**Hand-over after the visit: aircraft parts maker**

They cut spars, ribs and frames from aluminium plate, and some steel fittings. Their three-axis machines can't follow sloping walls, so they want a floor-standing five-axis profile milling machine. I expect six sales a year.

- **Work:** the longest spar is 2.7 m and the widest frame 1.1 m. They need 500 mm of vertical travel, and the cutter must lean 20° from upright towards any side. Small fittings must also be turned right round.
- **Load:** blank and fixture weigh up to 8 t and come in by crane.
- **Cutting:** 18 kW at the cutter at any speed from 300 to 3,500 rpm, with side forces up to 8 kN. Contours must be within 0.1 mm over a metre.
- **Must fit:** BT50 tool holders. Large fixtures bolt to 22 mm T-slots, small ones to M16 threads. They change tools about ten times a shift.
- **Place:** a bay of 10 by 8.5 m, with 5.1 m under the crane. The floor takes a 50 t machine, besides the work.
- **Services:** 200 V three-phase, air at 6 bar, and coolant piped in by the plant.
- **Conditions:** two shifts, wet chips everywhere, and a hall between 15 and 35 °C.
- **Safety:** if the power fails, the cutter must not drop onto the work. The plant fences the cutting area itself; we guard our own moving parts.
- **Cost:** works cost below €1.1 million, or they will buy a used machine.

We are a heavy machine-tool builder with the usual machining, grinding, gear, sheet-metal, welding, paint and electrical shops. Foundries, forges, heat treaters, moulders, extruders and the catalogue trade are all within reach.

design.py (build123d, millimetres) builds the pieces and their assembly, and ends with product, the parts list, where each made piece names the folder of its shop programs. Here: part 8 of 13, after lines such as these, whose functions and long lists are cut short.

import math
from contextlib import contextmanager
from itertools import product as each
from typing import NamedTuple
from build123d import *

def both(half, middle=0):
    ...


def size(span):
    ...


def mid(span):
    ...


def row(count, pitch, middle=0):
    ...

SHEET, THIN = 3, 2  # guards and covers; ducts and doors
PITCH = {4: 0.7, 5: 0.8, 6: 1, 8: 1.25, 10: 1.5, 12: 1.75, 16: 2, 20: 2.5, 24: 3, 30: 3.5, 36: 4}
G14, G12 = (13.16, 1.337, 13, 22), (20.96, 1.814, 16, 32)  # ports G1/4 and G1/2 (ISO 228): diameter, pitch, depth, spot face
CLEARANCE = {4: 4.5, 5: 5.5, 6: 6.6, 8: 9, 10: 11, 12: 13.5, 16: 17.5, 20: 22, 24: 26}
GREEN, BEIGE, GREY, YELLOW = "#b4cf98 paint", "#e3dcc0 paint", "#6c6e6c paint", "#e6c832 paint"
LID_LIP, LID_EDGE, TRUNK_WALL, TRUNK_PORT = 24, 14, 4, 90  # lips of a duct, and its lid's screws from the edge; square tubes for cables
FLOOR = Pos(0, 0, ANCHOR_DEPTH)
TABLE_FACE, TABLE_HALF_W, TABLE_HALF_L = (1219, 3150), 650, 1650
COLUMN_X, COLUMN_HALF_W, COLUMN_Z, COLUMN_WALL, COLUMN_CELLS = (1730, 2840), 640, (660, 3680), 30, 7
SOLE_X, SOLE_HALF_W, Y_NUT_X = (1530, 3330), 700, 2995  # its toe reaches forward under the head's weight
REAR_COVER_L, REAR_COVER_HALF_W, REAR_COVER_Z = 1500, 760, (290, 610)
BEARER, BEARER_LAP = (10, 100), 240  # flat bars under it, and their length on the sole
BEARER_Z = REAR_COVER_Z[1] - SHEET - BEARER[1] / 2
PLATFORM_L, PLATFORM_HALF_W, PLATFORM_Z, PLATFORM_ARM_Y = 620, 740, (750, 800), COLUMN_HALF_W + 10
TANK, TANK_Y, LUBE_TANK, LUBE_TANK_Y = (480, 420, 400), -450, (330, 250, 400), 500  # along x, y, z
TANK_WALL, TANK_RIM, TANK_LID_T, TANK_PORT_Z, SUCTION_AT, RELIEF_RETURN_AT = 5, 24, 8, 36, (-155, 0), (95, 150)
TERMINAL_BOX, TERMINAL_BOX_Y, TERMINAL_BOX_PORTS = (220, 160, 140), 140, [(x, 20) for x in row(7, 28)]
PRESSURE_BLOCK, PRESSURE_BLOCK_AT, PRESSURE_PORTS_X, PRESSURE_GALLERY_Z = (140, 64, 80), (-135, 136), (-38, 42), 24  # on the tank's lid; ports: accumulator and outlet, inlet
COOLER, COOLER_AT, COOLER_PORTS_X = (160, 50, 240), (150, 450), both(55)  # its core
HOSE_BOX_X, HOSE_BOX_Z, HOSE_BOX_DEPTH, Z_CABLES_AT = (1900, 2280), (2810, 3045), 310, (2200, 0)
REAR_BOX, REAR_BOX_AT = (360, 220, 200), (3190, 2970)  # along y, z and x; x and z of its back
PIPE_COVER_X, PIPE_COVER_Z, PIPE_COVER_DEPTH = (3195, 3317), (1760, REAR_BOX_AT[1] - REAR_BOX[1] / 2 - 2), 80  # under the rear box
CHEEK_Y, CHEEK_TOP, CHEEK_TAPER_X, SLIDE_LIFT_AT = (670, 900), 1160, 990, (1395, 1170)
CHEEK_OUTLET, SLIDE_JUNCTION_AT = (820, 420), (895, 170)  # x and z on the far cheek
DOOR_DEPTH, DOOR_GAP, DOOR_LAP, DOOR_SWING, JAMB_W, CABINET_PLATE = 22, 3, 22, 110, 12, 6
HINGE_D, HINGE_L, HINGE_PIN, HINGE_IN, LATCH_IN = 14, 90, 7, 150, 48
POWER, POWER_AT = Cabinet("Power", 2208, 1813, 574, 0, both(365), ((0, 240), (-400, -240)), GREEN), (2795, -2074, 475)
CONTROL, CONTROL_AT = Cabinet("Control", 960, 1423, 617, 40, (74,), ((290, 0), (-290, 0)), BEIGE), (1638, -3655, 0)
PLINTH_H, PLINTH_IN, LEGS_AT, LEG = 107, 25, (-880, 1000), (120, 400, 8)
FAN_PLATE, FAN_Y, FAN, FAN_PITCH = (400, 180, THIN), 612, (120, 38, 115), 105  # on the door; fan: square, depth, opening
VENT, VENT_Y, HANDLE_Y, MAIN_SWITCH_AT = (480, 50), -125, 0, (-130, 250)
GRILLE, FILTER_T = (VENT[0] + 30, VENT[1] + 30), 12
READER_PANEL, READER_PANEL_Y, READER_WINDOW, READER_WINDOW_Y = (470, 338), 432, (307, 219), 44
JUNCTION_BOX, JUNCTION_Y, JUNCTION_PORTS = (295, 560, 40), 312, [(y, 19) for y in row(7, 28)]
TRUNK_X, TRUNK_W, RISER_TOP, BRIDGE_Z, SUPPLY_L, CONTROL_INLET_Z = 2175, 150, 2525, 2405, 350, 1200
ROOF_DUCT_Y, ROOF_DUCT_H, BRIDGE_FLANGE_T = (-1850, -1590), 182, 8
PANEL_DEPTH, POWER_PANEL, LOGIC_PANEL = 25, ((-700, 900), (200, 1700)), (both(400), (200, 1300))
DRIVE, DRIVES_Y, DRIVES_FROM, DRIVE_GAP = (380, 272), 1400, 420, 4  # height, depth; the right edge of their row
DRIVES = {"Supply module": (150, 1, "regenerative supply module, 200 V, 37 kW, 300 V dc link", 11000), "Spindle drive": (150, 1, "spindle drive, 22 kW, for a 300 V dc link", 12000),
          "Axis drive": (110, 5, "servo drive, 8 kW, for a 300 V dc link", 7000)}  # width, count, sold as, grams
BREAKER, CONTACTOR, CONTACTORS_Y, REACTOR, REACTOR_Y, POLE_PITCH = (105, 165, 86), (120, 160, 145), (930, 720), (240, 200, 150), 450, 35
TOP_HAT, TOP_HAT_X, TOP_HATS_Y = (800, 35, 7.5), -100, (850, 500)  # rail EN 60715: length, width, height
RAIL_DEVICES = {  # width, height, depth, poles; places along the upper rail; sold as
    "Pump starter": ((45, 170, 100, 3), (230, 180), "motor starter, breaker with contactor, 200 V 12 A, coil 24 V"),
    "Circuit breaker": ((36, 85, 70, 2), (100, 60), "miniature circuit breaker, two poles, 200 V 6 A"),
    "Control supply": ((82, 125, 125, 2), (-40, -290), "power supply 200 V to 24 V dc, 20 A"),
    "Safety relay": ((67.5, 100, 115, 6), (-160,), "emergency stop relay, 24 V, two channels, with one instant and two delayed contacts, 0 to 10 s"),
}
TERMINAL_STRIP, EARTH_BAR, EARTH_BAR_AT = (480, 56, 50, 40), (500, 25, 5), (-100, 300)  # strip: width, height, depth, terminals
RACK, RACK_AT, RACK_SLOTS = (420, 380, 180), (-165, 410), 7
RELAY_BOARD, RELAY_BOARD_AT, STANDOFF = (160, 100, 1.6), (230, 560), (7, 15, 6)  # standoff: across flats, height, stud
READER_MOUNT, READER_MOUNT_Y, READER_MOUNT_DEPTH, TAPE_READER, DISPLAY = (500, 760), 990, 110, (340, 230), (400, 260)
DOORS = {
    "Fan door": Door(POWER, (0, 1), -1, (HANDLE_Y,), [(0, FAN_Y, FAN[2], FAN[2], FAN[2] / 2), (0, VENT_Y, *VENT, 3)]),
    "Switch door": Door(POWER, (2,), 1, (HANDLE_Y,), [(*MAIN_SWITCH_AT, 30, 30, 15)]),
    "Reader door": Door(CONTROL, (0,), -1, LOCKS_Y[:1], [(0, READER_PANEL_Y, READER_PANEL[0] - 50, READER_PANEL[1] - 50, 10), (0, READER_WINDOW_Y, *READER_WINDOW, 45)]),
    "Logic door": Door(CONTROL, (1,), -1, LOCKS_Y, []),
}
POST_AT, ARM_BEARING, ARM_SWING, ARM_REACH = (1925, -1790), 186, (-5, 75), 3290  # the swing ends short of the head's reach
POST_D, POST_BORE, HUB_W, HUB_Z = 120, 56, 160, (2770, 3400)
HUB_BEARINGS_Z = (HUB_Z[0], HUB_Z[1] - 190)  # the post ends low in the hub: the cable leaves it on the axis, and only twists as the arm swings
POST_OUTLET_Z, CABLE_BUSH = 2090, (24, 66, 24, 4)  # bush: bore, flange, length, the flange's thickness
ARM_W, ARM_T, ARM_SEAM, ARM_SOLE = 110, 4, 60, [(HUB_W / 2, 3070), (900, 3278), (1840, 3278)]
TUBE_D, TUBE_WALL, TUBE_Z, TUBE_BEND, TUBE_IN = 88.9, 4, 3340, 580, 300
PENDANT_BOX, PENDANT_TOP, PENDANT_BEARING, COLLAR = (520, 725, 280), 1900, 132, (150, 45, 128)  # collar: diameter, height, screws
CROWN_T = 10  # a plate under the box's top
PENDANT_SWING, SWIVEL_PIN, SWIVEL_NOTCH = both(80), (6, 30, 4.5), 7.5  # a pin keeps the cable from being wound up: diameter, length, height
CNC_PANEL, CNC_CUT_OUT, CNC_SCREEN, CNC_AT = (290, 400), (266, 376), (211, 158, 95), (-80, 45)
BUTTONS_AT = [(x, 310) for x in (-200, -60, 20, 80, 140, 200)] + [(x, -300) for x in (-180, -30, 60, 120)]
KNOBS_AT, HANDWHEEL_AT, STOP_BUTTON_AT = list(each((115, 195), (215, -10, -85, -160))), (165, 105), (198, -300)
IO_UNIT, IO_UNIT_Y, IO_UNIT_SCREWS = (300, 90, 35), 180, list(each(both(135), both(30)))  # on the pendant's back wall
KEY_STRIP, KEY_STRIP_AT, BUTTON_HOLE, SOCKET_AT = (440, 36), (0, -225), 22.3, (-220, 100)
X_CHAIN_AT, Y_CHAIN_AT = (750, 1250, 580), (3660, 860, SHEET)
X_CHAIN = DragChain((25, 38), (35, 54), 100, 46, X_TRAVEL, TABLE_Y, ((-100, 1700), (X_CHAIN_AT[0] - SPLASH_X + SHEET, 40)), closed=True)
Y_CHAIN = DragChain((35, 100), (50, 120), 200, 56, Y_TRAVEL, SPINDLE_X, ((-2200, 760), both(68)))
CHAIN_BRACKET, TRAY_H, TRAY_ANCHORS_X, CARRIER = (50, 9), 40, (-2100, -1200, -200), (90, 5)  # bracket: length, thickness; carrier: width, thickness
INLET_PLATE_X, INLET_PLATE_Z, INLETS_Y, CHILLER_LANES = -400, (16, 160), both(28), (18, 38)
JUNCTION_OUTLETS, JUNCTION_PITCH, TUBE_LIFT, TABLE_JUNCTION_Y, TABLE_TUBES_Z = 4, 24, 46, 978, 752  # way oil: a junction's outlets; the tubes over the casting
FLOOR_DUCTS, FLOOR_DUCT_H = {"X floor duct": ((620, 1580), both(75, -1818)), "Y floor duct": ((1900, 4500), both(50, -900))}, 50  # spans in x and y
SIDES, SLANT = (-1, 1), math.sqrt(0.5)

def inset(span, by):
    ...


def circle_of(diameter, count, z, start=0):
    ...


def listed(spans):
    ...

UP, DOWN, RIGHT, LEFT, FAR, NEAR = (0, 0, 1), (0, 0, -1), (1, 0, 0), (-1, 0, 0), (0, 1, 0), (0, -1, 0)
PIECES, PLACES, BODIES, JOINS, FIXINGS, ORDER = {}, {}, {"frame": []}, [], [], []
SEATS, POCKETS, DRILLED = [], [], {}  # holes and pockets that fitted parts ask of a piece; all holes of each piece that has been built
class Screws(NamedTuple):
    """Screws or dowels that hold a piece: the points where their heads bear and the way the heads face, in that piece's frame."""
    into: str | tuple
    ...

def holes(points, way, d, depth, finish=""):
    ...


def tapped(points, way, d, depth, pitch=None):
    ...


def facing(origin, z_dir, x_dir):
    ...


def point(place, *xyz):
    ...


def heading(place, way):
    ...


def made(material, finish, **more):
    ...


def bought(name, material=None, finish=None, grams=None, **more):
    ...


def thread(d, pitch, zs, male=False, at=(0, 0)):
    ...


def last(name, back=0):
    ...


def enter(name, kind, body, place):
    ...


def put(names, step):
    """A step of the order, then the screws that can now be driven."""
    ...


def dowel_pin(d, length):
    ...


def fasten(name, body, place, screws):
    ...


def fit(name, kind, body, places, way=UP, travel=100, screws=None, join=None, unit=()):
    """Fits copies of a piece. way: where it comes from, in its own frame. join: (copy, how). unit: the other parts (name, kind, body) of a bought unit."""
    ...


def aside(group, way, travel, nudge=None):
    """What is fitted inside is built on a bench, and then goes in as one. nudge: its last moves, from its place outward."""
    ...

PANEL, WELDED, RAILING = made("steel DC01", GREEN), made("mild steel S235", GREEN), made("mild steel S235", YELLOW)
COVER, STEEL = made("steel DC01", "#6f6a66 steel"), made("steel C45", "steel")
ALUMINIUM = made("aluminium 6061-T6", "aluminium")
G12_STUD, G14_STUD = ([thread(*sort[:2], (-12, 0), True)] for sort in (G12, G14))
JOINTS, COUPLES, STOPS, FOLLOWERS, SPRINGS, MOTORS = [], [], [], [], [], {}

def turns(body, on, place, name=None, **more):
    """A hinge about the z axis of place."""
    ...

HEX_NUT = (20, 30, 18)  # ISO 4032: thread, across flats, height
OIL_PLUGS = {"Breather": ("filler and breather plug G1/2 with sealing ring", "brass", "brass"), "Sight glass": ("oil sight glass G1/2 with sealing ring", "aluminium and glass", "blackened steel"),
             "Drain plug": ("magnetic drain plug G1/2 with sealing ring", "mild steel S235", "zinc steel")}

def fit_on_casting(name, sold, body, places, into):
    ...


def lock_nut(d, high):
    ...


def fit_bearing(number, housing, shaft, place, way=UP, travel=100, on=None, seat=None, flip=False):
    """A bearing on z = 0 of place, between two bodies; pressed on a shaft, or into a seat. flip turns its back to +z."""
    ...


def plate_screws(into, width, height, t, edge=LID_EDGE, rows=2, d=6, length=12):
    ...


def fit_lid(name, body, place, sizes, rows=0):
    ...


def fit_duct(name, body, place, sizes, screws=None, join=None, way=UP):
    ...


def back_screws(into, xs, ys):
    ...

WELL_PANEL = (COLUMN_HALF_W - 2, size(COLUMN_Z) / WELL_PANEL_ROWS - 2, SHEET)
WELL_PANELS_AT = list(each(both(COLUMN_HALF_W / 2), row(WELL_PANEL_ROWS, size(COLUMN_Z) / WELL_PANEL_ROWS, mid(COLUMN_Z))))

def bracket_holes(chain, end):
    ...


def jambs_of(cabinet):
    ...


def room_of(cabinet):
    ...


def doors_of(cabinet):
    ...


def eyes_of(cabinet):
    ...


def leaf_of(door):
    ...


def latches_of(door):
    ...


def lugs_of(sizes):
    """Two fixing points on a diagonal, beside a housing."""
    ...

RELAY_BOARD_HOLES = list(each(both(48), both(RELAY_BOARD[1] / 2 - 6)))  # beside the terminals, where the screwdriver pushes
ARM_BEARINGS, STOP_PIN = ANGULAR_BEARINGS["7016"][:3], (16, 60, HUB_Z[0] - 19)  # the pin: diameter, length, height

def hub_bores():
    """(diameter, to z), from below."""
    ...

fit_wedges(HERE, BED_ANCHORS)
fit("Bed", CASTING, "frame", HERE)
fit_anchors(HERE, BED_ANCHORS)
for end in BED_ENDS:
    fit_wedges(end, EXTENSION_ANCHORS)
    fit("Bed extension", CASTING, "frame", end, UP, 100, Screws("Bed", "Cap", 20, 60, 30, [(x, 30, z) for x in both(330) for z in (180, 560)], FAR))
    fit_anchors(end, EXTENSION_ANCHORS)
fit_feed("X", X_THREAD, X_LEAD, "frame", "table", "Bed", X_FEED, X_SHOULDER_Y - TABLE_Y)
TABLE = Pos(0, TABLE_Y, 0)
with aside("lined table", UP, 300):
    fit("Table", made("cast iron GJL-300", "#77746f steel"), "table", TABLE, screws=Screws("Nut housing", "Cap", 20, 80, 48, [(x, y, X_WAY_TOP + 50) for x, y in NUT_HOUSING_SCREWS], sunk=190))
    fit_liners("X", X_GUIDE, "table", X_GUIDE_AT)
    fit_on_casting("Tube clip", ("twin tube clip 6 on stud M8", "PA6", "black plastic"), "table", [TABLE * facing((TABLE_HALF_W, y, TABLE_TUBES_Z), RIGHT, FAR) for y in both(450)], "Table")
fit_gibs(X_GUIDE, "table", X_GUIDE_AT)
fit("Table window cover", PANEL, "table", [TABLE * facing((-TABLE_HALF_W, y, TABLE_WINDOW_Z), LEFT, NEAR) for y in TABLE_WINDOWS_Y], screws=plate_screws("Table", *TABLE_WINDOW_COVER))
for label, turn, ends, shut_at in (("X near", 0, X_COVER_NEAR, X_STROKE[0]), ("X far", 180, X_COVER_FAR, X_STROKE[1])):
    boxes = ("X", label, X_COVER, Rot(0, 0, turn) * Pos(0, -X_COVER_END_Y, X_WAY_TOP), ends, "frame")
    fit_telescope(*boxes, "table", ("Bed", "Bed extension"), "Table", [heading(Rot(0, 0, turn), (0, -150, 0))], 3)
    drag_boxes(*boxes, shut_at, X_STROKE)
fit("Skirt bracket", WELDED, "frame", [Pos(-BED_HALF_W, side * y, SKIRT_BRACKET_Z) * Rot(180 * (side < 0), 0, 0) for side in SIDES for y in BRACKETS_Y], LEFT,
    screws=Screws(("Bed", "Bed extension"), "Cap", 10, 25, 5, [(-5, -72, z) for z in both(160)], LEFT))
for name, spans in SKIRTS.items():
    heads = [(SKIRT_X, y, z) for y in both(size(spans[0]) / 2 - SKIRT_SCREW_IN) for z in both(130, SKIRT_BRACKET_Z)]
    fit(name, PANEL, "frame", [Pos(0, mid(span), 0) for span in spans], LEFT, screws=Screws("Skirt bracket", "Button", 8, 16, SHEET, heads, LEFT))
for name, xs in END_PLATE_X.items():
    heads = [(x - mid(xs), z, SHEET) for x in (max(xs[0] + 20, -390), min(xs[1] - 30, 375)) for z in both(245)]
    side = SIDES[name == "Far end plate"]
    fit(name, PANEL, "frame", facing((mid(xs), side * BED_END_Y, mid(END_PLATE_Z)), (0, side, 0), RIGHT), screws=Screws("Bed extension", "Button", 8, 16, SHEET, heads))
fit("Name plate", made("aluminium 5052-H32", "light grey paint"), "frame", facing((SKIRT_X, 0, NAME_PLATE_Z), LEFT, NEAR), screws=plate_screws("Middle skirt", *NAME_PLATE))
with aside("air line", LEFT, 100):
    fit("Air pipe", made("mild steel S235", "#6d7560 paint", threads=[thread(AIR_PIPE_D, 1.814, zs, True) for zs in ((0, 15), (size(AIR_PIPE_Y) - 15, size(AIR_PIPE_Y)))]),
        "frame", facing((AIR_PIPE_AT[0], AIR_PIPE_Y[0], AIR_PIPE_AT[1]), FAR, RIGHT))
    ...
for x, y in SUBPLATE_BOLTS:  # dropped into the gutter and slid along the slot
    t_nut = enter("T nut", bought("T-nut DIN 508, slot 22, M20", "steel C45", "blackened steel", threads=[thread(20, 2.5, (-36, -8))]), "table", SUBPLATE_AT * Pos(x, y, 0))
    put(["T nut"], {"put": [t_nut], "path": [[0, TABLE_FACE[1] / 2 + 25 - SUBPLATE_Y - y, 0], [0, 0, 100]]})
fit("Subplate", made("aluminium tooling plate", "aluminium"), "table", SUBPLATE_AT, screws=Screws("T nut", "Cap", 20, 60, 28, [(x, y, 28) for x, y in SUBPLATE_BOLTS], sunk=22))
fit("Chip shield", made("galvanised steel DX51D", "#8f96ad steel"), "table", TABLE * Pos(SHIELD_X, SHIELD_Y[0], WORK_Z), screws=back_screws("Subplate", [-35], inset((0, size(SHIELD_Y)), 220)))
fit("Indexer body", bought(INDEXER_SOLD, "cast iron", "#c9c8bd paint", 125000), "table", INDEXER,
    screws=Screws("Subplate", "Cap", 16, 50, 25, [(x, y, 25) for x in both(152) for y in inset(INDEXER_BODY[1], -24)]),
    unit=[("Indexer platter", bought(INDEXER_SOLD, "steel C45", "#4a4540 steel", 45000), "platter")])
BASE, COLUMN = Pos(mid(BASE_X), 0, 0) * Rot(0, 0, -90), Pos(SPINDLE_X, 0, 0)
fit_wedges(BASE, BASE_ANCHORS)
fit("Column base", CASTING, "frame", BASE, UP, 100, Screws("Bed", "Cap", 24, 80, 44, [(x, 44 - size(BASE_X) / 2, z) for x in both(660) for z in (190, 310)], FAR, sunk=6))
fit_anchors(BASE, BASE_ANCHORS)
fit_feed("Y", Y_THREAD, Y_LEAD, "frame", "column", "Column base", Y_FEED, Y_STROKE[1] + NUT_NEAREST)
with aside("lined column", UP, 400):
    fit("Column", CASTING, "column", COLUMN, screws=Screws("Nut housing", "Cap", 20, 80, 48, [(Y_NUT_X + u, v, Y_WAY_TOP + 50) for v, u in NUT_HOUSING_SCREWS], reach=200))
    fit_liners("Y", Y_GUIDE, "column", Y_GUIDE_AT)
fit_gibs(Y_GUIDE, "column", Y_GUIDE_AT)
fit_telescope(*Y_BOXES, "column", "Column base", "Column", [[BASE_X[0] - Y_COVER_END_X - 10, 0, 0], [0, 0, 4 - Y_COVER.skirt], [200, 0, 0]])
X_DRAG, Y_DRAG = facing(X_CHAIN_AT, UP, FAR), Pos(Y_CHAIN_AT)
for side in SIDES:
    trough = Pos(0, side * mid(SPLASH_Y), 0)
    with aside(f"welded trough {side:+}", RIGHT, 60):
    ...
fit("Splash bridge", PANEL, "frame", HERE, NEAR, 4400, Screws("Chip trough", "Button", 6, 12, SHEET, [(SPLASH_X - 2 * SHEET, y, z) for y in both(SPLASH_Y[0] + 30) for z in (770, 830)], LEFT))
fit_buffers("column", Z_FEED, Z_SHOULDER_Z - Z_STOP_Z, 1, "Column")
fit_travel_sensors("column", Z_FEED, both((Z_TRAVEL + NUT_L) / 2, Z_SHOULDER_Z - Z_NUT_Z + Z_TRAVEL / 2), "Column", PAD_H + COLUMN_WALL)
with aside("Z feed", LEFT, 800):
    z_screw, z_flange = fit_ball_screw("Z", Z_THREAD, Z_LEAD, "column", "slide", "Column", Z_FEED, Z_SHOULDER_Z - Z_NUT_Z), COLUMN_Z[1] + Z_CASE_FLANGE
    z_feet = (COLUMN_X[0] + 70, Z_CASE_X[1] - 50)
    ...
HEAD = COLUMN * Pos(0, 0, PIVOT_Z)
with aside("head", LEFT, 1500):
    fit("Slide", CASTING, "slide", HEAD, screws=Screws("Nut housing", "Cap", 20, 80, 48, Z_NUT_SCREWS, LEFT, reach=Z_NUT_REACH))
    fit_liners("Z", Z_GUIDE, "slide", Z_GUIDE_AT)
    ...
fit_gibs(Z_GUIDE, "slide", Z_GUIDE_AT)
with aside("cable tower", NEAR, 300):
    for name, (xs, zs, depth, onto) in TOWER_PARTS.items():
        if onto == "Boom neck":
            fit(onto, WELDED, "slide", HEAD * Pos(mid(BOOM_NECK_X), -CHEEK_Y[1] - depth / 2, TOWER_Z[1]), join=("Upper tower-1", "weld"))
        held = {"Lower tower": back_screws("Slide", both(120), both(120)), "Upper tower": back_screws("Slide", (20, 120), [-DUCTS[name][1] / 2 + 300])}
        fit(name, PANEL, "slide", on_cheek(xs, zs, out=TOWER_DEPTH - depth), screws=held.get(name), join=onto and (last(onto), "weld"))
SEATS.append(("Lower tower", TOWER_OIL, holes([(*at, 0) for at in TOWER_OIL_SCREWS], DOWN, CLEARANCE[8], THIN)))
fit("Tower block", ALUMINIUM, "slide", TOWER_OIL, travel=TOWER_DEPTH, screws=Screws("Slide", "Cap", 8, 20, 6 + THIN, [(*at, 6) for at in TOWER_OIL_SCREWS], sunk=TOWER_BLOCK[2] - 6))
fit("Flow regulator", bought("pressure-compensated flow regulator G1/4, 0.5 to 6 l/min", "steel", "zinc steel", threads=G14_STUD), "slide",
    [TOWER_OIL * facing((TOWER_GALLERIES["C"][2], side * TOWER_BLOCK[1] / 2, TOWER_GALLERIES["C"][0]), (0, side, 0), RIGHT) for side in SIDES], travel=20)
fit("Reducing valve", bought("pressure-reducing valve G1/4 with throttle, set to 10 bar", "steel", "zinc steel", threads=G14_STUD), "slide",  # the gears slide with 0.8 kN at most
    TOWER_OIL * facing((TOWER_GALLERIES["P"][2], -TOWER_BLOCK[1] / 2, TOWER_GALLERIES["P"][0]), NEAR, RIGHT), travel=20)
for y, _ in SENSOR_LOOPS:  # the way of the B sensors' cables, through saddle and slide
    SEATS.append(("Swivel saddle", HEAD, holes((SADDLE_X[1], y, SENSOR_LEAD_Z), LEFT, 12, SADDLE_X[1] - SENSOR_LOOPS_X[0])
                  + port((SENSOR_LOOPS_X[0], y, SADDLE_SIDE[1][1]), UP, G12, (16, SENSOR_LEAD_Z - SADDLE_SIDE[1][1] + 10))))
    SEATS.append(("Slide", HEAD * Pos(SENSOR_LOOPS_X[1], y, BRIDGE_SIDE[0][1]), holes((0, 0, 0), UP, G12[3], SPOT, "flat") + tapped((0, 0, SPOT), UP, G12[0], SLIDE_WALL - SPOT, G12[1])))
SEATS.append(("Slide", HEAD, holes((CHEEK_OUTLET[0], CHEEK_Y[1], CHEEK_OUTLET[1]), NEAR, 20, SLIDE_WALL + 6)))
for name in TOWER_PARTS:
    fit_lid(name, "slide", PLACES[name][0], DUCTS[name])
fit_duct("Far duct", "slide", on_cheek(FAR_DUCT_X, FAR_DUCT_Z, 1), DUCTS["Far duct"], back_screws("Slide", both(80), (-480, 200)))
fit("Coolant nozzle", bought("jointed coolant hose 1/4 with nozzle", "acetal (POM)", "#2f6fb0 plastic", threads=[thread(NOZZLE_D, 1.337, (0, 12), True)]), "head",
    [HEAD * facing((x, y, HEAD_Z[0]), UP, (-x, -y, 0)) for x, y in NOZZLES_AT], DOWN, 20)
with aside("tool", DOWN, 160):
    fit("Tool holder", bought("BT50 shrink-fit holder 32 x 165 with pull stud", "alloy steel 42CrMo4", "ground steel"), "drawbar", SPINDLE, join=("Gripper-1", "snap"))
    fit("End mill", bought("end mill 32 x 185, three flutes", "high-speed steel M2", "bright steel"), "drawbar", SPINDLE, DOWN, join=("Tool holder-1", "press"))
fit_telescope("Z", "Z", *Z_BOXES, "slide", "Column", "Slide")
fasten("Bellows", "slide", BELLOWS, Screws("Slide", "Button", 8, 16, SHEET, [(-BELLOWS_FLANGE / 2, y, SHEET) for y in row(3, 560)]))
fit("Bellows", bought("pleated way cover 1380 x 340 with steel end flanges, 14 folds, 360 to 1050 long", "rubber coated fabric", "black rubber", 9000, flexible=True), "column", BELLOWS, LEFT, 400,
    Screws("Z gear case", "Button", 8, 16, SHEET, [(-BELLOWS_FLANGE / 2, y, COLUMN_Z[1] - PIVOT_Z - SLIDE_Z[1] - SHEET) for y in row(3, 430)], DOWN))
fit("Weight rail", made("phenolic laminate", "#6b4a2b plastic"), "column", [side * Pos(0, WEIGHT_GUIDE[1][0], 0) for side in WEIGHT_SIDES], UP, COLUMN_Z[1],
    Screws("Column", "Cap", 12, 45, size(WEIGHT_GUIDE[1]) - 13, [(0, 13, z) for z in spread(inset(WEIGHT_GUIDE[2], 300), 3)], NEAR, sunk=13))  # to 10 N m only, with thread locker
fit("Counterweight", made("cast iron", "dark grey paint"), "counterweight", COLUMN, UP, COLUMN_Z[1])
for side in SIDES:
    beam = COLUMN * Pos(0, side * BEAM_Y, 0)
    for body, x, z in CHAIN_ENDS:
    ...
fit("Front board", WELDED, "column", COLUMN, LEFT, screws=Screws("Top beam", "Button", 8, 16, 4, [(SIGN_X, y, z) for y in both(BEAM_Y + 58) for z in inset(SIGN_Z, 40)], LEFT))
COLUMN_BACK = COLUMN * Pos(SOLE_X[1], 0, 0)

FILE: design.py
fit("Well panel", PANEL, "column", [COLUMN_BACK * facing((-SHEET, y, z), RIGHT, FAR) for y, z in WELL_PANELS_AT],
    screws=Screws("Column", "Button", 6, 12, SHEET, [(x, y, SHEET) for x in both(WELL_PANEL[0] / 2 - LID_EDGE) for y in row(2, WELL_PANEL[1] / 3)]))
with aside("rear way cover", RIGHT, 1600):
    fit("Rear cover", PANEL, "column", COLUMN_BACK, screws=Screws("Column", "Button", 8, 16, SHEET, [(SHEET, y, REAR_COVER_Z[1] + 25) for y in both(250)], RIGHT))
    fit("Rear cover end", PANEL, "column", COLUMN_BACK, RIGHT, join=("Rear cover-1", "weld"))
    for side in SIDES:
        fit("Cover bearer", WELDED, "column", COLUMN_BACK * Pos(0, side * (SOLE_HALF_W + BEARER[0] / 2), BEARER_Z), DOWN, 300, join=("Rear cover-1", "weld"),
            screws=Screws("Column", "Cap", 12, 35, BEARER[0], [(x, side * BEARER[0] / 2, 0) for x in inset((-BEARER_LAP, 0), 25)], (0, side, 0)))

# ---- Assembly: hydraulic and lubrication units, which ride behind the column
for side in SIDES:
    fit("Platform arm", WELDED, "column", COLUMN_BACK * Pos(0, side * PLATFORM_ARM_Y, 0), (0, side, 0),
        screws=Screws("Column", "Cap", 16, 50, 20, [(x, side * 10, COLUMN_Z[0] + 70) for x in (-260, -60)], (0, side, 0)))
DECK = COLUMN_BACK * Pos(0, 0, PLATFORM_Z[1])
fit("Platform", WELDED, "column", DECK, UP, 30, Screws("Platform arm", "Cap", 10, 25, 5, [(x, y, 0) for x in (75, PLATFORM_L - 35) for y in both(PLATFORM_ARM_Y)]))
fit("Column carrier", WELDED, "column", Y_DRAG, FAR, join=("Platform-1", "weld"))
COUPLER = ("bulkhead hose coupling G1/2", "brass", "brass")


def fit_on_stud(name, sold, place, into, wall, travel=60, body="column"):
    SEATS.append((into, place, tapped((0, 0, 0), DOWN, G12[0], wall, G12[1])))
    fit(name, bought(*sold, threads=G12_STUD), body, place, travel=travel)


for name, sizes, y in (("Hydraulic tank", TANK, TANK_Y), ("Lube tank", LUBE_TANK, LUBE_TANK_Y)):
    tank = DECK * Pos(PLATFORM_L - 50 - sizes[0] / 2, y, 0)
    halves = [tank * facing((side * sizes[0] / 2, 0, 0), (-side, 0, 0), (0, -side, 0)) for side in SIDES]
    with aside(f"welded {name.lower()}", UP, 50):
        fit(name, WELDED, "column", halves[0], join=("Platform-1", "weld"))
        fit(name, WELDED, "column", halves[1], DOWN, join=[(f"{name}-1", "weld"), ("Platform-1", "weld")])
    for half, (part, sold) in zip(halves, (("Drain plug", OIL_PLUGS["Drain plug"]), ("Level gauge", ("elbow oil level gauge G1/2 x 300", "brass and glass", "brass")))):
        fit(part, bought(*sold, threads=G12_STUD), "column", half * facing((0, TANK_PORT_Z, 0), DOWN, LEFT), travel=20)
    fit(f"{name} lid", WELDED, "column", tank * Pos(0, 0, sizes[2]), screws=plate_screws(name, *sizes[:2], TANK_LID_T, TANK_RIM, d=8, length=16))
    fit_on_stud("Breather", OIL_PLUGS["Breather"], tank * Pos(sizes[0] / 2 - 70, sizes[1] / 2 - 66, sizes[2] + TANK_LID_T), f"{name} lid", TANK_LID_T)
HYDRAULIC_TOP, LUBE_TOP = (PLACES[f"{name} tank lid"][0] * Pos(0, 0, TANK_LID_T) for name in ("Hydraulic", "Lube"))
fit("Hydraulic pump set", bought("pressure-compensated vane pump, 16 l/min at 70 bar, with motor 2.2 kW 200 V, relief valve, gauge and suction strainer", "cast iron and copper", "grey paint", 38000), "column", HYDRAULIC_TOP,
    travel=400, screws=Screws("Hydraulic tank lid", "Cap", 10, 25, 16, [(x, y, 16) for x in (-40, 120) for y in both(95)]))
PRESSURE = HYDRAULIC_TOP * Pos(*PRESSURE_BLOCK_AT)
fit("Pressure block", ALUMINIUM, "column", PRESSURE, screws=Screws("Hydraulic tank lid", "Cap", 8, 20, 10, [(0, y, 10) for y in both(20)], sunk=PRESSURE_BLOCK[2] - 10))
for x, name, sold in zip(PRESSURE_PORTS_X, ("Accumulator", "Check valve"), (("diaphragm accumulator 0.75 l, 210 bar, G1/2, charged to 50 bar, on a safety block with relief valve, 90 bar 20 l/min, and hand release", "steel", "grey paint", 3900),
                                                                            ("check valve G1/2, 30 l/min, opens at 0.5 bar", "steel", "zinc steel"))):
    fit(name, bought(*sold, threads=G12_STUD), "column", PRESSURE * Pos(x, 0, PRESSURE_BLOCK[2]), travel=20)
SEATS.append(("Hydraulic tank lid", HYDRAULIC_TOP, tapped((*RELIEF_RETURN_AT, 0), DOWN, G14[0], TANK_LID_T, G14[1])))
fit("Pressure switch", bought("pressure switch G1/4, opens under 63 bar, 24 V, plug M12", "stainless steel 304", "steel", 120, threads=G14_STUD), "column",
    PRESSURE * facing((PRESSURE_BLOCK[0] / 2, 0, PRESSURE_GALLERY_Z), RIGHT, FAR), travel=20)
fit("Oil cooler", bought("air-blast oil cooler, 1.5 kW, with fan 200 V 35 W", "aluminium", "black paint", 3500), "column", DECK * Pos(*COOLER_AT), travel=300,
    screws=Screws("Platform", "Button", 8, 16, 6, [(0, y, 6) for y in both(60, 20)]))
fit_on_stud("Return filter", ("return line filter G1/2, 10 micron, 25 l/min", "aluminium and steel", "black paint", 1100), HYDRAULIC_TOP * Pos(-160, -130, 0), "Hydraulic tank lid", TANK_LID_T, 220)
fit("Lube pump", bought("tank-top way oil pump, 0.2 l/min at 20 bar, 200 V 90 W, with gauge, pressure switch and level switch", "aluminium and steel", "grey paint", 4500), "column", LUBE_TOP,
    travel=400, screws=Screws("Lube tank lid", "Button", 8, 16, 10, [(x, x, 10) for x in both(52)]))
fit_on_stud("Air unit", ("air filter and regulator G1/2 with gauge and solenoid valve 24 V", "aluminium", "grey paint", 900), DECK * Pos(120, -120, 0), "Platform", 5)
fit_on_stud("Coolant valve", ("solenoid valve G1/2 for coolant, on a bulkhead stud, shut without current, 24 V", "brass", "brass", 700), DECK * Pos(120, 20, 0), "Platform", 5)
fit_duct("Terminal box", "column", DECK * facing((PLATFORM_L - 20 - TERMINAL_BOX[2], TERMINAL_BOX_Y, TERMINAL_BOX[1] / 2), RIGHT, FAR), TERMINAL_BOX,
         Screws("Platform", "Button", 6, 12, THIN, [(x, THIN - TERMINAL_BOX[1] / 2, TERMINAL_BOX[2] - 40) for x in both(60)], FAR), way=FAR)
HOSE_BOX = (size(HOSE_BOX_X), size(HOSE_BOX_Z), HOSE_BOX_DEPTH)
HOSE_BOX_PORTS, REAR_BOX_PORTS = [(-130, 215), (-60, 245), (10, 260)], [(-120, 60), (-110, 140)]

BOX_LINKS, REAR_BOX_OUTLETS = [(2900, 70), (2970, 70)], list(each(both(16, REAR_BOX[0] / 2 - 40), row(4, 30, mid(PIPE_COVER_X) - REAR_BOX_AT[0])))  # between the boxes: z, and the distance from the column
LINK_BORES = (50, 70)  # for the platform's hoses; for the cables and the chiller's hoses
with aside("column boxes", NEAR, 100):
    fit("Hose box", PANEL, "column", COLUMN * facing((mid(HOSE_BOX_X), -COLUMN_HALF_W, mid(HOSE_BOX_Z)), NEAR, RIGHT), screws=back_screws("Column", both(140), both(70)))
    fit("Link duct", WELDED, "column", COLUMN * facing((HOSE_BOX_X[1], -COLUMN_HALF_W - TRUNK_W / 2 - THIN, mid([z for z, _ in BOX_LINKS])), RIGHT, FAR), join=("Hose box-1", "weld"))
    fit("Rear box", PANEL, "column", COLUMN * facing((REAR_BOX_AT[0], -COLUMN_HALF_W - REAR_BOX[0] / 2, REAR_BOX_AT[1]), RIGHT, FAR), join=("Link duct-1", "weld"),
        screws=Screws("Column", "Button", 8, 16, THIN, [(REAR_BOX[0] / 2 - THIN, y, z) for y in both(70) for z in (40, 100)], LEFT))
for name, sizes in (("Hose box", HOSE_BOX), ("Rear box", REAR_BOX)):
    fit_lid(name, "column", PLACES[name][0], sizes)
fit("Pipe cover", PANEL, "column", COLUMN * Pos(0, -COLUMN_HALF_W, 0), NEAR, screws=Screws("Column", "Button", 8, 16, THIN, [(PIPE_COVER_X[0] - 22, -THIN, z) for z in inset(PIPE_COVER_Z, 150)], NEAR))


# ---- Assembly: drag chains, floor ducts and the junctions of the way oil
def fit_drag_chain(axis, chain, place, way):
    sold = "closed " * chain.closed + "drag chain {} x {} inside, R {}, travel {}".format(*chain.inside, chain.radius, chain.travel)
    fit(f"{axis} drag chain", bought(sold, "PA6-GF30", "black plastic"), "frame", place, way, 100,
        Screws(f"{axis} chain tray", "Button", 6, 12, CHAIN_BRACKET[1], [(*at, CHAIN_BRACKET[1]) for at in bracket_holes(chain, 0)]))


OIL_JUNCTION = ("way oil junction on stud M8, four outlets for tube 6, with a plug for a spare one", "brass", "brass")
fit_on_casting("Oil junction", OIL_JUNCTION, "table",
               TABLE * facing((TABLE_HALF_W, TABLE_JUNCTION_Y, X_CHAIN_AT[2] + X_CHAIN.height - X_CHAIN.outside[0] / 2), RIGHT, FAR), "Table")
fit_on_casting("Oil junction", OIL_JUNCTION, "slide",
               HEAD * facing((SLIDE_JUNCTION_AT[0], CHEEK_Y[1], SLIDE_JUNCTION_AT[1]), FAR, LEFT), "Slide")
fit_drag_chain("X", X_CHAIN, X_DRAG, RIGHT)
fit("Table carrier", WELDED, "table", X_DRAG, RIGHT, 500, Screws("Table", "Cap", 8, 20, CARRIER[1], [
    (x, X_CHAIN_AT[0] - TABLE_HALF_W - CARRIER[1], X_CHAIN.height + 52) for x in both(25, X_CHAIN.at - CHAIN_BRACKET[0] / 2)], NEAR))
with aside("inlet tray", FAR, 60):
    fit("Y chain tray", PANEL, "frame", Y_DRAG)
    fit("Inlet plate", WELDED, "frame", Y_DRAG, join=("Y chain tray-1", "weld"))
    for down, y in each((40, 95), INLETS_Y):  # coolant, air; oil from the chiller, and back to it
        fit_on_stud("Supply coupling", COUPLER, Y_DRAG * facing((INLET_PLATE_X, y, INLET_PLATE_Z[1] - down), LEFT, UP), "Inlet plate", 6, body="frame")
fit_drag_chain("Y", Y_CHAIN, Y_DRAG, RIGHT)
for name, (xs, ys) in FLOOR_DUCTS.items():
    fit(name, made("mild steel S235", "dark grey paint"), "frame", Pos(mid(xs), mid(ys), 0), travel=40)


# ---- Assembly: cabinets and trunking
POWER_FRONT, CONTROL_FRONT = facing(POWER_AT, NEAR, RIGHT), facing(CONTROL_AT, LEFT, NEAR)
READER_FACE = CONTROL_FRONT * Pos(mid(doors_of(CONTROL)[0]), 0, -DOOR_DEPTH - SHEET - READER_MOUNT_DEPTH)
ARM, POST_TOP = Pos(*POST_AT, 0) * Rot(0, 0, ARM_BEARING), HUB_BEARINGS_Z[1] + ARM_BEARINGS[2]


def fit_cabinet(cabinet, place, screws=None):
    name, sheet, plate = cabinet.name, made("steel DC01", cabinet.finish), made("mild steel S235", cabinet.finish)
    with aside(f"{name} cabinet", UP, 100):
        fit(f"{name} shell", sheet, "frame", place)
        fit(f"{name} floor", plate, "frame", place, NEAR, screws=screws, join=(f"{name} shell-1", "weld"))
        fit(f"{name} roof", plate, "frame", place, FAR, join=(f"{name} shell-1", "weld"))
        eyes = [place * facing((x, cabinet.height, z), FAR, RIGHT) for x, z in eyes_of(cabinet)]
        fit("Eye bolt", bought("eye bolt DIN580 M20, 1200 kg, steel C15E, zinc-plated", "forged steel C15E", "zinc steel", 450, threads=[thread(20, PITCH[20], (-30, 0), True)]), "frame", eyes, travel=40)
        fit("Hex nut", bought("ISO4032 M20"), "frame", [eye * Pos(0, 0, -CABINET_PLATE - HEX_NUT[2]) for eye in eyes], DOWN, 30)


def fit_latch(door, body, place, lever):
    """It is screwed in from outside."""
    sold, turning = "quarter-turn cabinet latch with hammer head, housing M20 x 1.5, locked by a key", f"latch {len(PLACES.get('Latch housing', [])) + 1}"
    axle = place * facing((0, 0, 0), (0, 0, door.hinged), RIGHT)
    fit("Latch housing", bought(sold, "zinc die casting", "chrome", threads=[thread(20, 1.5, (-20, 0), True)]), body, place, travel=40,
        unit=[("Latch lever" if lever else "Latch plug", bought(sold, "zinc die casting", "chrome"), turning)])
    ORDER[-1]["turn"] = {"at": point(FLOOR * axle, 0, 0, 0), "axis": heading(axle, UP), "angle": 90}
    turns(turning, body, axle, range=[0, 90], holds_by="hand")
    return turning


def fit_on_panel(name, sold, places, panel, heads, past=0):
    """past: how far to its right it passes the door's opening."""
    for place in listed(places):
        copy, moves = enter(name, sold, "frame", place), ((0, 0, 10), (past, 0, 0), (0, 0, CONTROL.depth))
        fasten(name, "frame", place, Screws(panel, "Button", 6, 12, heads[0][2], heads))
        put([name], {"put": [copy], "path": [heading(place, move) for move in moves if any(move)]})


def on_panel_of(cabinet, front):
    return front * Pos(0, 0, SHEET + PANEL_DEPTH - cabinet.depth)


def fit_panels():
    """Bare, before the cabinets' fronts close them in."""
    panel = on_panel_of(POWER, POWER_FRONT)
    fit("Power panel", made("steel DC01", "light grey paint"), "frame", panel, travel=POWER.depth, join=("Power shell-1", "weld"))
    fit_on_panel("Top-hat rail", bought("top-hat rail EN 60715, {1} x {2} x {0}".format(*TOP_HAT), "galvanised steel DX51D", "zinc steel"), [panel * Pos(TOP_HAT_X, v) for v in TOP_HATS_Y], "Power panel", [(u, 0, 1) for u in both(TOP_HAT[0] / 2 - 20)])
    fit_on_panel("Earth bar", made("copper", "tin"), panel * Pos(*EARTH_BAR_AT), "Power panel", [(u, 0, EARTH_BAR[2]) for u in both(EARTH_BAR[0] / 2 - 18)])
    fit("Logic panel", made("steel DC01", "light grey paint"), "frame", on_panel_of(CONTROL, CONTROL_FRONT), travel=CONTROL.depth, join=("Control shell-1", "weld"))


def fit_switchgear():
    panel, edge = on_panel_of(POWER, POWER_FRONT), DRIVES_FROM
    x, y = mid(doors_of(POWER)[-1]) + MAIN_SWITCH_AT[0], mid(room_of(POWER)) + MAIN_SWITCH_AT[1]
    fit_on_panel("Main breaker", bought("moulded-case breaker, 200 V 150 A, with rotary drive and door interlock", "PA6", "dark grey plastic", 2600), panel * Pos(x, y), "Power panel", lugs_of(BREAKER))
    fit_on_panel("Main contactor", bought("contactor, 200 V 150 A, coil 24 V, with mirror contact", "PA6", "grey plastic", 2500), [panel * Pos(x, v) for v in CONTACTORS_Y], "Power panel", lugs_of(CONTACTOR))
    fit_on_panel("Line reactor", bought("three-phase line reactor, 200 V 140 A", "steel and copper", "#8a5a34 paint", 21000), panel * Pos(x, REACTOR_Y), "Power panel", [(u, side * v, z) for u, v, z in lugs_of(REACTOR) for side in SIDES])
    openings = [inset(door, DOOR_LAP + 5) for door in doors_of(POWER)]
    for name, (width, count, sold, grams) in DRIVES.items():
        for _ in range(count):
            past = max(min(right - edge, 0) for left, right in openings if left < edge - width)
            fit_on_panel(name, bought(sold, "aluminium and ABS", "#e8b820 plastic", grams), panel * Pos(edge - width / 2, DRIVES_Y), "Power panel", [(0, v, SHEET) for v in both(DRIVE[0] / 2 + 12)], past)
            edge -= width + DRIVE_GAP
    for name, (_, xs, sold) in RAIL_DEVICES.items():
        fit(name, bought(sold, "PA6", "light grey plastic"), "frame", [panel * Pos(u, TOP_HATS_Y[0]) for u in xs], travel=30, join=("Top-hat rail-1", "snap"))
    terminals = enter("Terminal strip", bought(f"{TERMINAL_STRIP[3]} feed-through terminals, 16 mm2, for a top-hat rail", "PA6", "grey plastic"), "frame", panel * Pos(TOP_HAT_X, TOP_HATS_Y[1]))
    JOINS.append([terminals, "Top-hat rail-2", "snap"])
    put(["Terminal strip"], {"put": [terminals], "path": [heading(panel, move) for move in ((0, 0, 30), (-TOP_HAT_X, 0, 0), (0, 0, POWER.depth))]})


def fit_control():
    panel = on_panel_of(CONTROL, CONTROL_FRONT)
    board, (_, high, stud) = panel * Pos(*RELAY_BOARD_AT), STANDOFF
    posts = [board * Pos(*at) for at in RELAY_BOARD_HOLES]
    fit_on_panel("CNC rack", bought("CNC control unit for five axes and a spindle, seven slots, 24 V", "aluminium and ABS", "#e8b820 plastic", 9000), panel * Pos(*RACK_AT), "Logic panel", [(u, side * v, z) for u, v, z in lugs_of(RACK) for side in SIDES],
                 mid(doors_of(CONTROL)[0]) - RACK_AT[0])
    SEATS.extend(("Logic panel", post, tapped((0, 0, 0), DOWN, 4, SHEET)) for post in posts)
    fit("Standoff", bought(f"snap-on board support M4 x {high}", "PA6", "white plastic", threads=[thread(4, PITCH[4], (-stud, 0), True)]), "frame", posts, travel=CONTROL.depth)
    fit("Relay board", made("FR4", "green plastic"), "frame", board * Pos(0, 0, high), travel=CONTROL.depth, join=[(last("Standoff", k), "snap") for k in range(len(posts))])
    for name, sold, sizes, y in (("Tape reader", "punched tape reader with reels, 24 V", TAPE_READER, READER_WINDOW_Y), ("Position display", "position display for five axes, 24 V", DISPLAY, READER_PANEL_Y)):
        fit_on_panel(name, bought(sold, "aluminium", "black paint", 4000), READER_FACE * Pos(0, mid(room_of(CONTROL)) + y), "Reader mount", lugs_of(sizes))


SMOKED = made("acrylic", "#24262a plastic")


def dress_door(name, body, place):
    if name == "Fan door":
        corners = list(each(both(FAN_PITCH / 2), repeat=2))
        fit("Cabinet fan", bought("cabinet fan 120 square, 200 V 20 W, with tapped corners", "die-cast aluminium", "black paint", 550, threads=[thread(5, 0.8, (-8, 0), at=at) for at in corners]),
            body, place * Pos(0, FAN_Y, -THIN), DOWN)
        fit("Fan plate", PANEL, body, place * Pos(0, FAN_Y, 0), screws=Screws("Cabinet fan", "Button", 5, 10, 2 * THIN, [(*at, THIN) for at in corners]))
        FIXINGS.append((name, place, Screws((), "Button", 5, 10, THIN, [(x, FAN_Y + y, 0) for x, y in corners])))
        fit("Vent grille", made("steel DC01", "#4a463c paint"), body, place * Pos(0, VENT_Y, -2 * THIN), DOWN, join=(last(name), "weld"))
        fit("Filter mat", bought("filter mat G3 with a self-adhesive hook strip, cut to size", "polyester felt", "light grey"), body, place * Pos(0, VENT_Y, -2 * THIN - FILTER_T), DOWN, join=(last("Vent grille"), "glue"))
    if name == "Switch door":
        fit("Main switch handle", bought("door handle of the main breaker, lockable", "PA6", "dark grey plastic"), body, place * Pos(*MAIN_SWITCH_AT, 0),
            screws=Screws(name, "Button", 5, 10, 4, [(at, at, 4) for at in both(36)]))
    if name == "Reader door":
        fit("Reader window", SMOKED, body, place * Pos(0, READER_WINDOW_Y, -THIN - 4), DOWN, 40, join=(last(name), "glue"))
        fit("Window rim", bought("rubber window rim, 12 x 4", "rubber EPDM", "black rubber"), body, place * Pos(0, READER_WINDOW_Y, 0), join=(last(name), "glue"))


def finish_door(name, body, place):
    """What lies near the hinges goes on after they are welded."""
    door = DOORS[name]
    fit(f"{'Power door' if door.cabinet is POWER else name} seal", bought(f"self-adhesive foam strip 14 x 28, cut to {2 * sum(leaf_of(door)):.0f}", "foam EPDM", "black rubber"), body, place, DOWN, 40, join=(last(name), "glue"))
    if name == "Reader door":
        fit("Reader panel", SMOKED, body, place * Pos(0, READER_PANEL_Y, 0), screws=plate_screws(name, *READER_PANEL, 4, d=5, length=10))


def fit_doors(cabinet, front, finish):
    sold = f"weld-on three-knuckle hinge {HINGE_D} x {HINGE_L}, with a stop at {DOOR_SWING} degrees"
    for name, door, bay in [(name, door, bay) for name, door in DOORS.items() if door.cabinet is cabinet for bay in door.bays]:
        body, (width, height) = f"{cabinet.name.lower()} door {bay + 1}", leaf_of(door)
        place = front * Pos(mid(doors_of(cabinet)[bay]), mid(room_of(cabinet)), 0)
        with aside(body, heading(place, UP), 100):
            fit(name, made("steel DC01", finish), body, place)
            fit("Latch nut", bought("weld nut M20 x 1.5, 5 thick", "steel", finish, threads=[thread(20, 1.5, (0, 5))]), body, [place * Pos(*at, -THIN - 5) for at in latches_of(door)], DOWN, 40, join=(last(name), "weld"))
            dress_door(name, body, place)
        hinges = [place * Pos(door.hinged * (width + DOOR_GAP) / 2, y, 0) * Rot(0, 0, 180 * (door.hinged > 0)) for y in both(height / 2 - HINGE_IN)]
        for hinge in hinges:
            fit("Hinge frame leaf", bought(sold, "mild steel S235", GREY), "frame", hinge, join=(f"{cabinet.name} jamb-{bay + 1 + (door.hinged > 0)}", "weld"),
                unit=[("Hinge door leaf", bought(sold, "mild steel S235", GREY), body)])
            JOINS.append([last("Hinge door leaf"), last(name), "weld"])
        finish_door(name, body, place)
        latches = [fit_latch(door, body, place * Pos(*at, 0), cabinet is POWER) for at in latches_of(door)]
        turns(body, "frame", hinges[0] * facing((0, 0, HINGE_D / 2 + 0.5), NEAR, RIGHT), range=[0, DOOR_SWING], after=dict.fromkeys(latches, 90))


def fit_front(cabinet, place, finish):
    name = cabinet.name
    with aside(f"{name} front", heading(place, UP), 320):
        fit(f"{name} frame", made("steel DC01", finish), "frame", place, join=(f"{name} shell-1", "weld"))
        fit(f"{name} jamb", made("mild steel S235", finish), "frame", [place * Pos(x, 0, 0) for x in jambs_of(cabinet)], join=(f"{name} frame-1", "weld"))
        if cabinet is CONTROL:
            fit("Reader mount", made("steel DC01", "black paint"), "frame", READER_FACE * Pos(0, READER_MOUNT_Y), DOWN, join=("Control frame-1", "weld"))


POWER_MIDDLE = Pos(POWER_AT[0], POWER_AT[1] + POWER.depth / 2, 0)
fit("Cabinet leg", made("mild steel S235", "dark grey paint"), "frame", [POWER_MIDDLE * Pos(x, 0, 0) for x in LEGS_AT])
fit("Cabinet plinth", WELDED, "frame", POWER_MIDDLE * Pos(0, 0, POWER_AT[2]), travel=150, join=[(last("Cabinet leg", k), "weld") for k in (0, 1)])
fit_cabinet(POWER, POWER_FRONT, Screws("Cabinet plinth", "Cap", 10, 25, CABINET_PLATE, [(x, CABINET_PLATE, z) for x in both(700) for z in inset((-POWER.depth, 0), 90)], FAR, reach=40, sideways=(0, 0, 600)))
fit_cabinet(CONTROL, CONTROL_FRONT)
fit_panels()
fit_front(POWER, POWER_FRONT, GREEN)
fit_front(CONTROL, CONTROL_FRONT, GREY)
ROOF_Z, RISER_Y = POWER_AT[2] + POWER.height, CONTROL_AT[1] + (CONTROL.width + TRUNK_W) / 2

ROOF_DUCT_X, BRIDGE_Y, SUPPLY_Z = (TRUNK_X - TRUNK_W / 2, POWER_AT[0] + POWER.width / 2 - 90), (RISER_Y + TRUNK_W / 2, ROOF_DUCT_Y[0]), RISER_TOP - SHEET - TRUNK_W / 2
ROOF_DUCT = (size(ROOF_DUCT_Y), size(ROOF_DUCT_X), ROOF_DUCT_H)
SUPPLY = facing((TRUNK_X + TRUNK_W / 2, RISER_Y, SUPPLY_Z), RIGHT, FAR)
fit_duct("Junction box", "frame", POWER_FRONT * facing((-POWER.width / 2, JUNCTION_Y, -POWER.depth / 2), LEFT, FAR), JUNCTION_BOX, join=("Power shell-1", "weld"))
fit("Roof duct", PANEL, "frame", facing((mid(ROOF_DUCT_X), mid(ROOF_DUCT_Y), ROOF_Z), UP, NEAR), join=("Power roof-1", "weld"))
for name, place, onto in (("Riser duct", Pos(TRUNK_X, RISER_Y, 0), "Control shell"), ("Riser duct lid", Pos(TRUNK_X, RISER_Y, RISER_TOP - SHEET), "Riser duct"),
                          ("Supply duct", SUPPLY, "Riser duct"), ("Supply duct lid", SUPPLY * Pos(0, 0, SUPPLY_L), "Supply duct")):
    fit(name, WELDED, "frame", place, join=(last(onto), "weld"))
with aside("bridge", RIGHT, 200):  # it travels with the control cabinet, and is screwed to the other on site
    fit("Bridge duct", WELDED, "frame", facing((TRUNK_X, BRIDGE_Y[0], BRIDGE_Z), FAR, UP), join=("Riser duct-1", "weld"))
    fit("Bridge flange", WELDED, "frame", facing((TRUNK_X, BRIDGE_Y[1] - BRIDGE_FLANGE_T, BRIDGE_Z), FAR, UP), join=("Bridge duct-1", "weld"))
fasten("Roof duct", "frame", PLACES["Roof duct"][0], Screws("Bridge flange", "Button", 8, 16, THIN, [
    (ROOF_DUCT[0] / 2 - THIN, y, BRIDGE_Z - ROOF_Z - 40) for y in both(50, TRUNK_X - mid(ROOF_DUCT_X))], LEFT, reach=60, sideways=(0, 0, 150)))
fit("Pendant post", made("mild steel S235", "#9a7a5e steel", threads=[thread(80, 2, (POST_TOP, POST_TOP + 22), True)]), "frame", ARM, UP, POWER.height + 50,
    join=[("Power floor-1", "weld"), ("Power roof-1", "weld")])
fit_switchgear()  # the cabinets are welded and painted by now
fit_control()
fit_doors(POWER, POWER_FRONT, GREEN)
fit_doors(CONTROL, CONTROL_FRONT, GREY)
fit_lid("Roof duct", "frame", PLACES["Roof duct"][0], ROOF_DUCT, 2)  # it lies on the duct

# ---- Assembly: pendant
SWIVEL = ARM * Pos(ARM_REACH, 0, PENDANT_TOP) * Rot(0, 0, PENDANT_BEARING - ARM_BEARING)
PENDANT = SWIVEL * facing((-PENDANT_BOX[2] / 2, 0, -PENDANT_BOX[1] / 2), RIGHT, FAR)
FACE = PENDANT * Pos(0, 0, PENDANT_BOX[2])
fit("Dowel pin 16x60", dowel_pin(*STOP_PIN[:2]), "frame", ARM * facing((POST_BORE / 2, 0, STOP_PIN[2]), RIGHT, FAR), join=("Pendant post-1", "press"))
ARM_STOP = last("Dowel pin 16x60")
fit_bearing("7016", "arm", "frame", ARM * Pos(0, 0, HUB_BEARINGS_Z[0]), travel=700, on="Pendant post-1", flip=True)
with aside("pendant arm", UP, 700):
    fit("Arm hub", WELDED, "arm", ARM)
    fit("Arm channel", WELDED, "arm", ARM, RIGHT, join=("Arm hub-1", "weld"))
    fit("Arm bulkhead", WELDED, "arm", [ARM * Pos(ARM_SOLE[-1][0] - back, 0, 0) for back in (TUBE_IN, 10)], DOWN, 200, join=("Arm channel-1", "weld"))
    fit("Pendant tube", WELDED, "arm", ARM, RIGHT, TUBE_IN + 20, join=[(last("Arm bulkhead", k), "weld") for k in (0, 1)])
    fit("Arm cheek", WELDED, "arm", [ARM * Pos(0, y, 0) for y in both((ARM_W - ARM_T) / 2)], DOWN, 400, join=[("Arm channel-1", "weld"), ("Arm hub-1", "weld")])
    fit("Arm sole", WELDED, "arm", ARM, DOWN, join=[(last("Arm cheek", k), "weld") for k in (0, 1)])
    fit("Swivel collar", STEEL, "pendant", SWIVEL, DOWN)
    fit("Swivel ring", made("mild steel S235", "steel"), "arm", SWIVEL * Pos(0, 0, 0.5), DOWN, join=("Pendant tube-1", "weld"))
    fit("Swivel pin", bought("ISO2338 {}x{}".format(*SWIVEL_PIN)), "pendant", SWIVEL * facing((COLLAR[0] / 2 - SWIVEL_PIN[1], 0, SWIVEL_PIN[2]), RIGHT, FAR), travel=40, join=("Swivel collar-1", "press"))
fit_bearing("7016", "arm", "frame", ARM * Pos(0, 0, HUB_BEARINGS_Z[1]), travel=250, on="Pendant post-1", seat="Arm hub-1")
fit("Lock nut M80", lock_nut(80, 18), "frame", ARM * Pos(0, 0, POST_TOP), travel=250)
BUSH = bought(f"bell-mouthed cable bush for a hole {POST_BORE}", "rubber NBR", "black rubber")
fit("Cable bush", BUSH, "frame", ARM * Pos(0, 0, POST_TOP + 22), travel=200, join=("Pendant post-1", "press"))
BUSH_SEAT = math.sqrt(hub_bores()[-1][0] ** 2 - CABLE_BUSH[1] ** 2) / 2  # its flange meets the hub's bore
JOINS.append([enter("Cable bush", BUSH, "arm", ARM * facing((BUSH_SEAT, 0, TUBE_Z), LEFT, FAR)), "Arm hub-1", "press"])
put([], {"put": [last("Cable bush")], "path": [heading(ARM, (-BUSH_SEAT, 0, 0)), [0, 0, 120]]})
fit("Hub cap", PANEL, "arm", ARM * Pos(0, 0, HUB_Z[1]), screws=Screws("Arm hub", "Button", 6, 12, SHEET, [(at, at, SHEET) for at in both(HUB_W / 2 - 20)]))
COLLAR_SCREWS = [(x, PENDANT_BOX[1] / 2 - THIN - CROWN_T, PENDANT_BOX[2] / 2 + z) for x, z, _ in circle_of(COLLAR[2], 4, 0, 45)]
SEATS.append(("Pendant box", PENDANT * Pos(0, CROWN_T, 0), holes(COLLAR_SCREWS, FAR, CLEARANCE[10], THIN)))
with aside("welded pendant box", DOWN, 100):  # its four corners are welded too
    fit("Pendant box", PANEL, "pendant", PENDANT,
        screws=[Screws("Pendant handle", "Button", 6, 12, THIN, [(PENDANT_BOX[0] / 2 - THIN, y, PENDANT_BOX[2] - 25) for y in both(125, -60)], LEFT, reach=30, sideways=(0, 0, 100)),
                Screws("Pendant IO unit", "Button", 6, 12, THIN, [(x, IO_UNIT_Y + y, 0) for x, y in IO_UNIT_SCREWS], DOWN)])
    fit("Pendant crown", WELDED, "pendant", PENDANT, UP, PENDANT_BOX[2], Screws("Swivel collar", "Cap", 10, 25, CROWN_T + THIN, COLLAR_SCREWS, NEAR), ("Pendant box-1", "weld"))
fit("Pendant handle", bought("bow handle, 250 centres, tapped M6", "steel", "chrome", threads=[thread(6, 1, (0, 14), at=(x, 0)) for x in both(125)]), "pendant",
    PENDANT * facing((PENDANT_BOX[0] / 2, -60, PENDANT_BOX[2] - 25), RIGHT, FAR))
fit("Pendant IO unit", bought("operator's panel I/O unit, 48 inputs and 32 outputs, 24 V", "ABS", "#e8b820 plastic", 450, threads=[thread(6, PITCH[6], (0, 14), at=at) for at in IO_UNIT_SCREWS]), "pendant",
    PENDANT * Pos(0, IO_UNIT_Y, THIN), travel=PENDANT_BOX[2])
fit("Pendant socket", bought("data socket with hinged lid, 60 x 125", "PA6", "black plastic"), "pendant", PENDANT * facing((PENDANT_BOX[0] / 2, *SOCKET_AT), RIGHT, DOWN),
    screws=Screws("Pendant box", "Button", 5, 10, 4, [(0, y, 4) for y in both(52)]))
OPERATORS = {  # what it is sold as, finish, places
    "Push button": ("snap-in push button switch, 22 mm, 24 V", "light grey plastic", BUTTONS_AT),
    "Selector knob": ("snap-in rotary selector switch, 22 mm, 24 V", "black plastic", KNOBS_AT),
    "Handwheel": ("snap-in handwheel pulse generator, 100 steps, 22 mm", "light grey plastic", [HANDWHEEL_AT]),
}
with aside("control face", heading(FACE, UP), 120):
    fit("Pendant face", made("steel DC01", "#3a3b3c paint"), "pendant", FACE * Pos(0, 0, -THIN), screws=plate_screws("Pendant box", *PENDANT_BOX[:2], THIN, d=5, length=10))
    sold = "CNC control panel 10.4 inch, keys below, 290 x 400, 5 axes"
    fit("CNC panel", bought(sold, "aluminium", "dark grey paint", 4200), "pendant", FACE * Pos(*CNC_AT, 0),
        screws=Screws("Pendant face", "Button", 5, 10, 5, [(*at, 5) for at in each(*(both(side / 2 - 6) for side in CNC_PANEL))]),
        unit=[("CNC screen", bought(sold, "glass", "black glass", 100), "pendant")])
    JOINS.append(["CNC screen-1", "CNC panel-1", "glue"])
    fit("Key strip", bought("strip of 14 lit keys, 24 V", "ABS", "white plastic"), "pendant", FACE * Pos(*KEY_STRIP_AT, 0),
        screws=Screws("Pendant face", "Button", 5, 10, 5, [(x, 0, 5) for x in both(KEY_STRIP[0] / 2 - 10)]))
    for name, (sold, finish, places) in OPERATORS.items():
        fit(name, bought(sold, "PA6", finish), "pendant", [FACE * Pos(*at, 0) for at in places], join=("Pendant face-1", "snap"))
    stop = FACE * Pos(*STOP_BUTTON_AT, 0)
    fit("Stop button", bought("latching mushroom operator for emergency stop, 22 mm", "PA6", "red plastic", threads=[thread(22, 1.5, (-14, 0), True)]), "pendant", stop)
    fit("Contact block", bought("double contact block on fixing collar M22, 24 V", "PA6", "grey plastic", threads=[thread(22, 1.5, (-15, -THIN))]), "pendant", stop, DOWN)
turns("arm", "frame", ARM * Pos(0, 0, HUB_Z[0]), "pendant arm", range=list(ARM_SWING))
turns("pendant", "arm", SWIVEL, range=list(PENDANT_SWING))
STOPS += [{"joint": "pendant", "at": at, "between": ["Swivel pin-1", "Swivel ring-1"]} for at in PENDANT_SWING]
STOPS += [{"joint": "pendant arm", "at": at, "between": ["Arm hub-1", ARM_STOP]} for at in ARM_SWING]
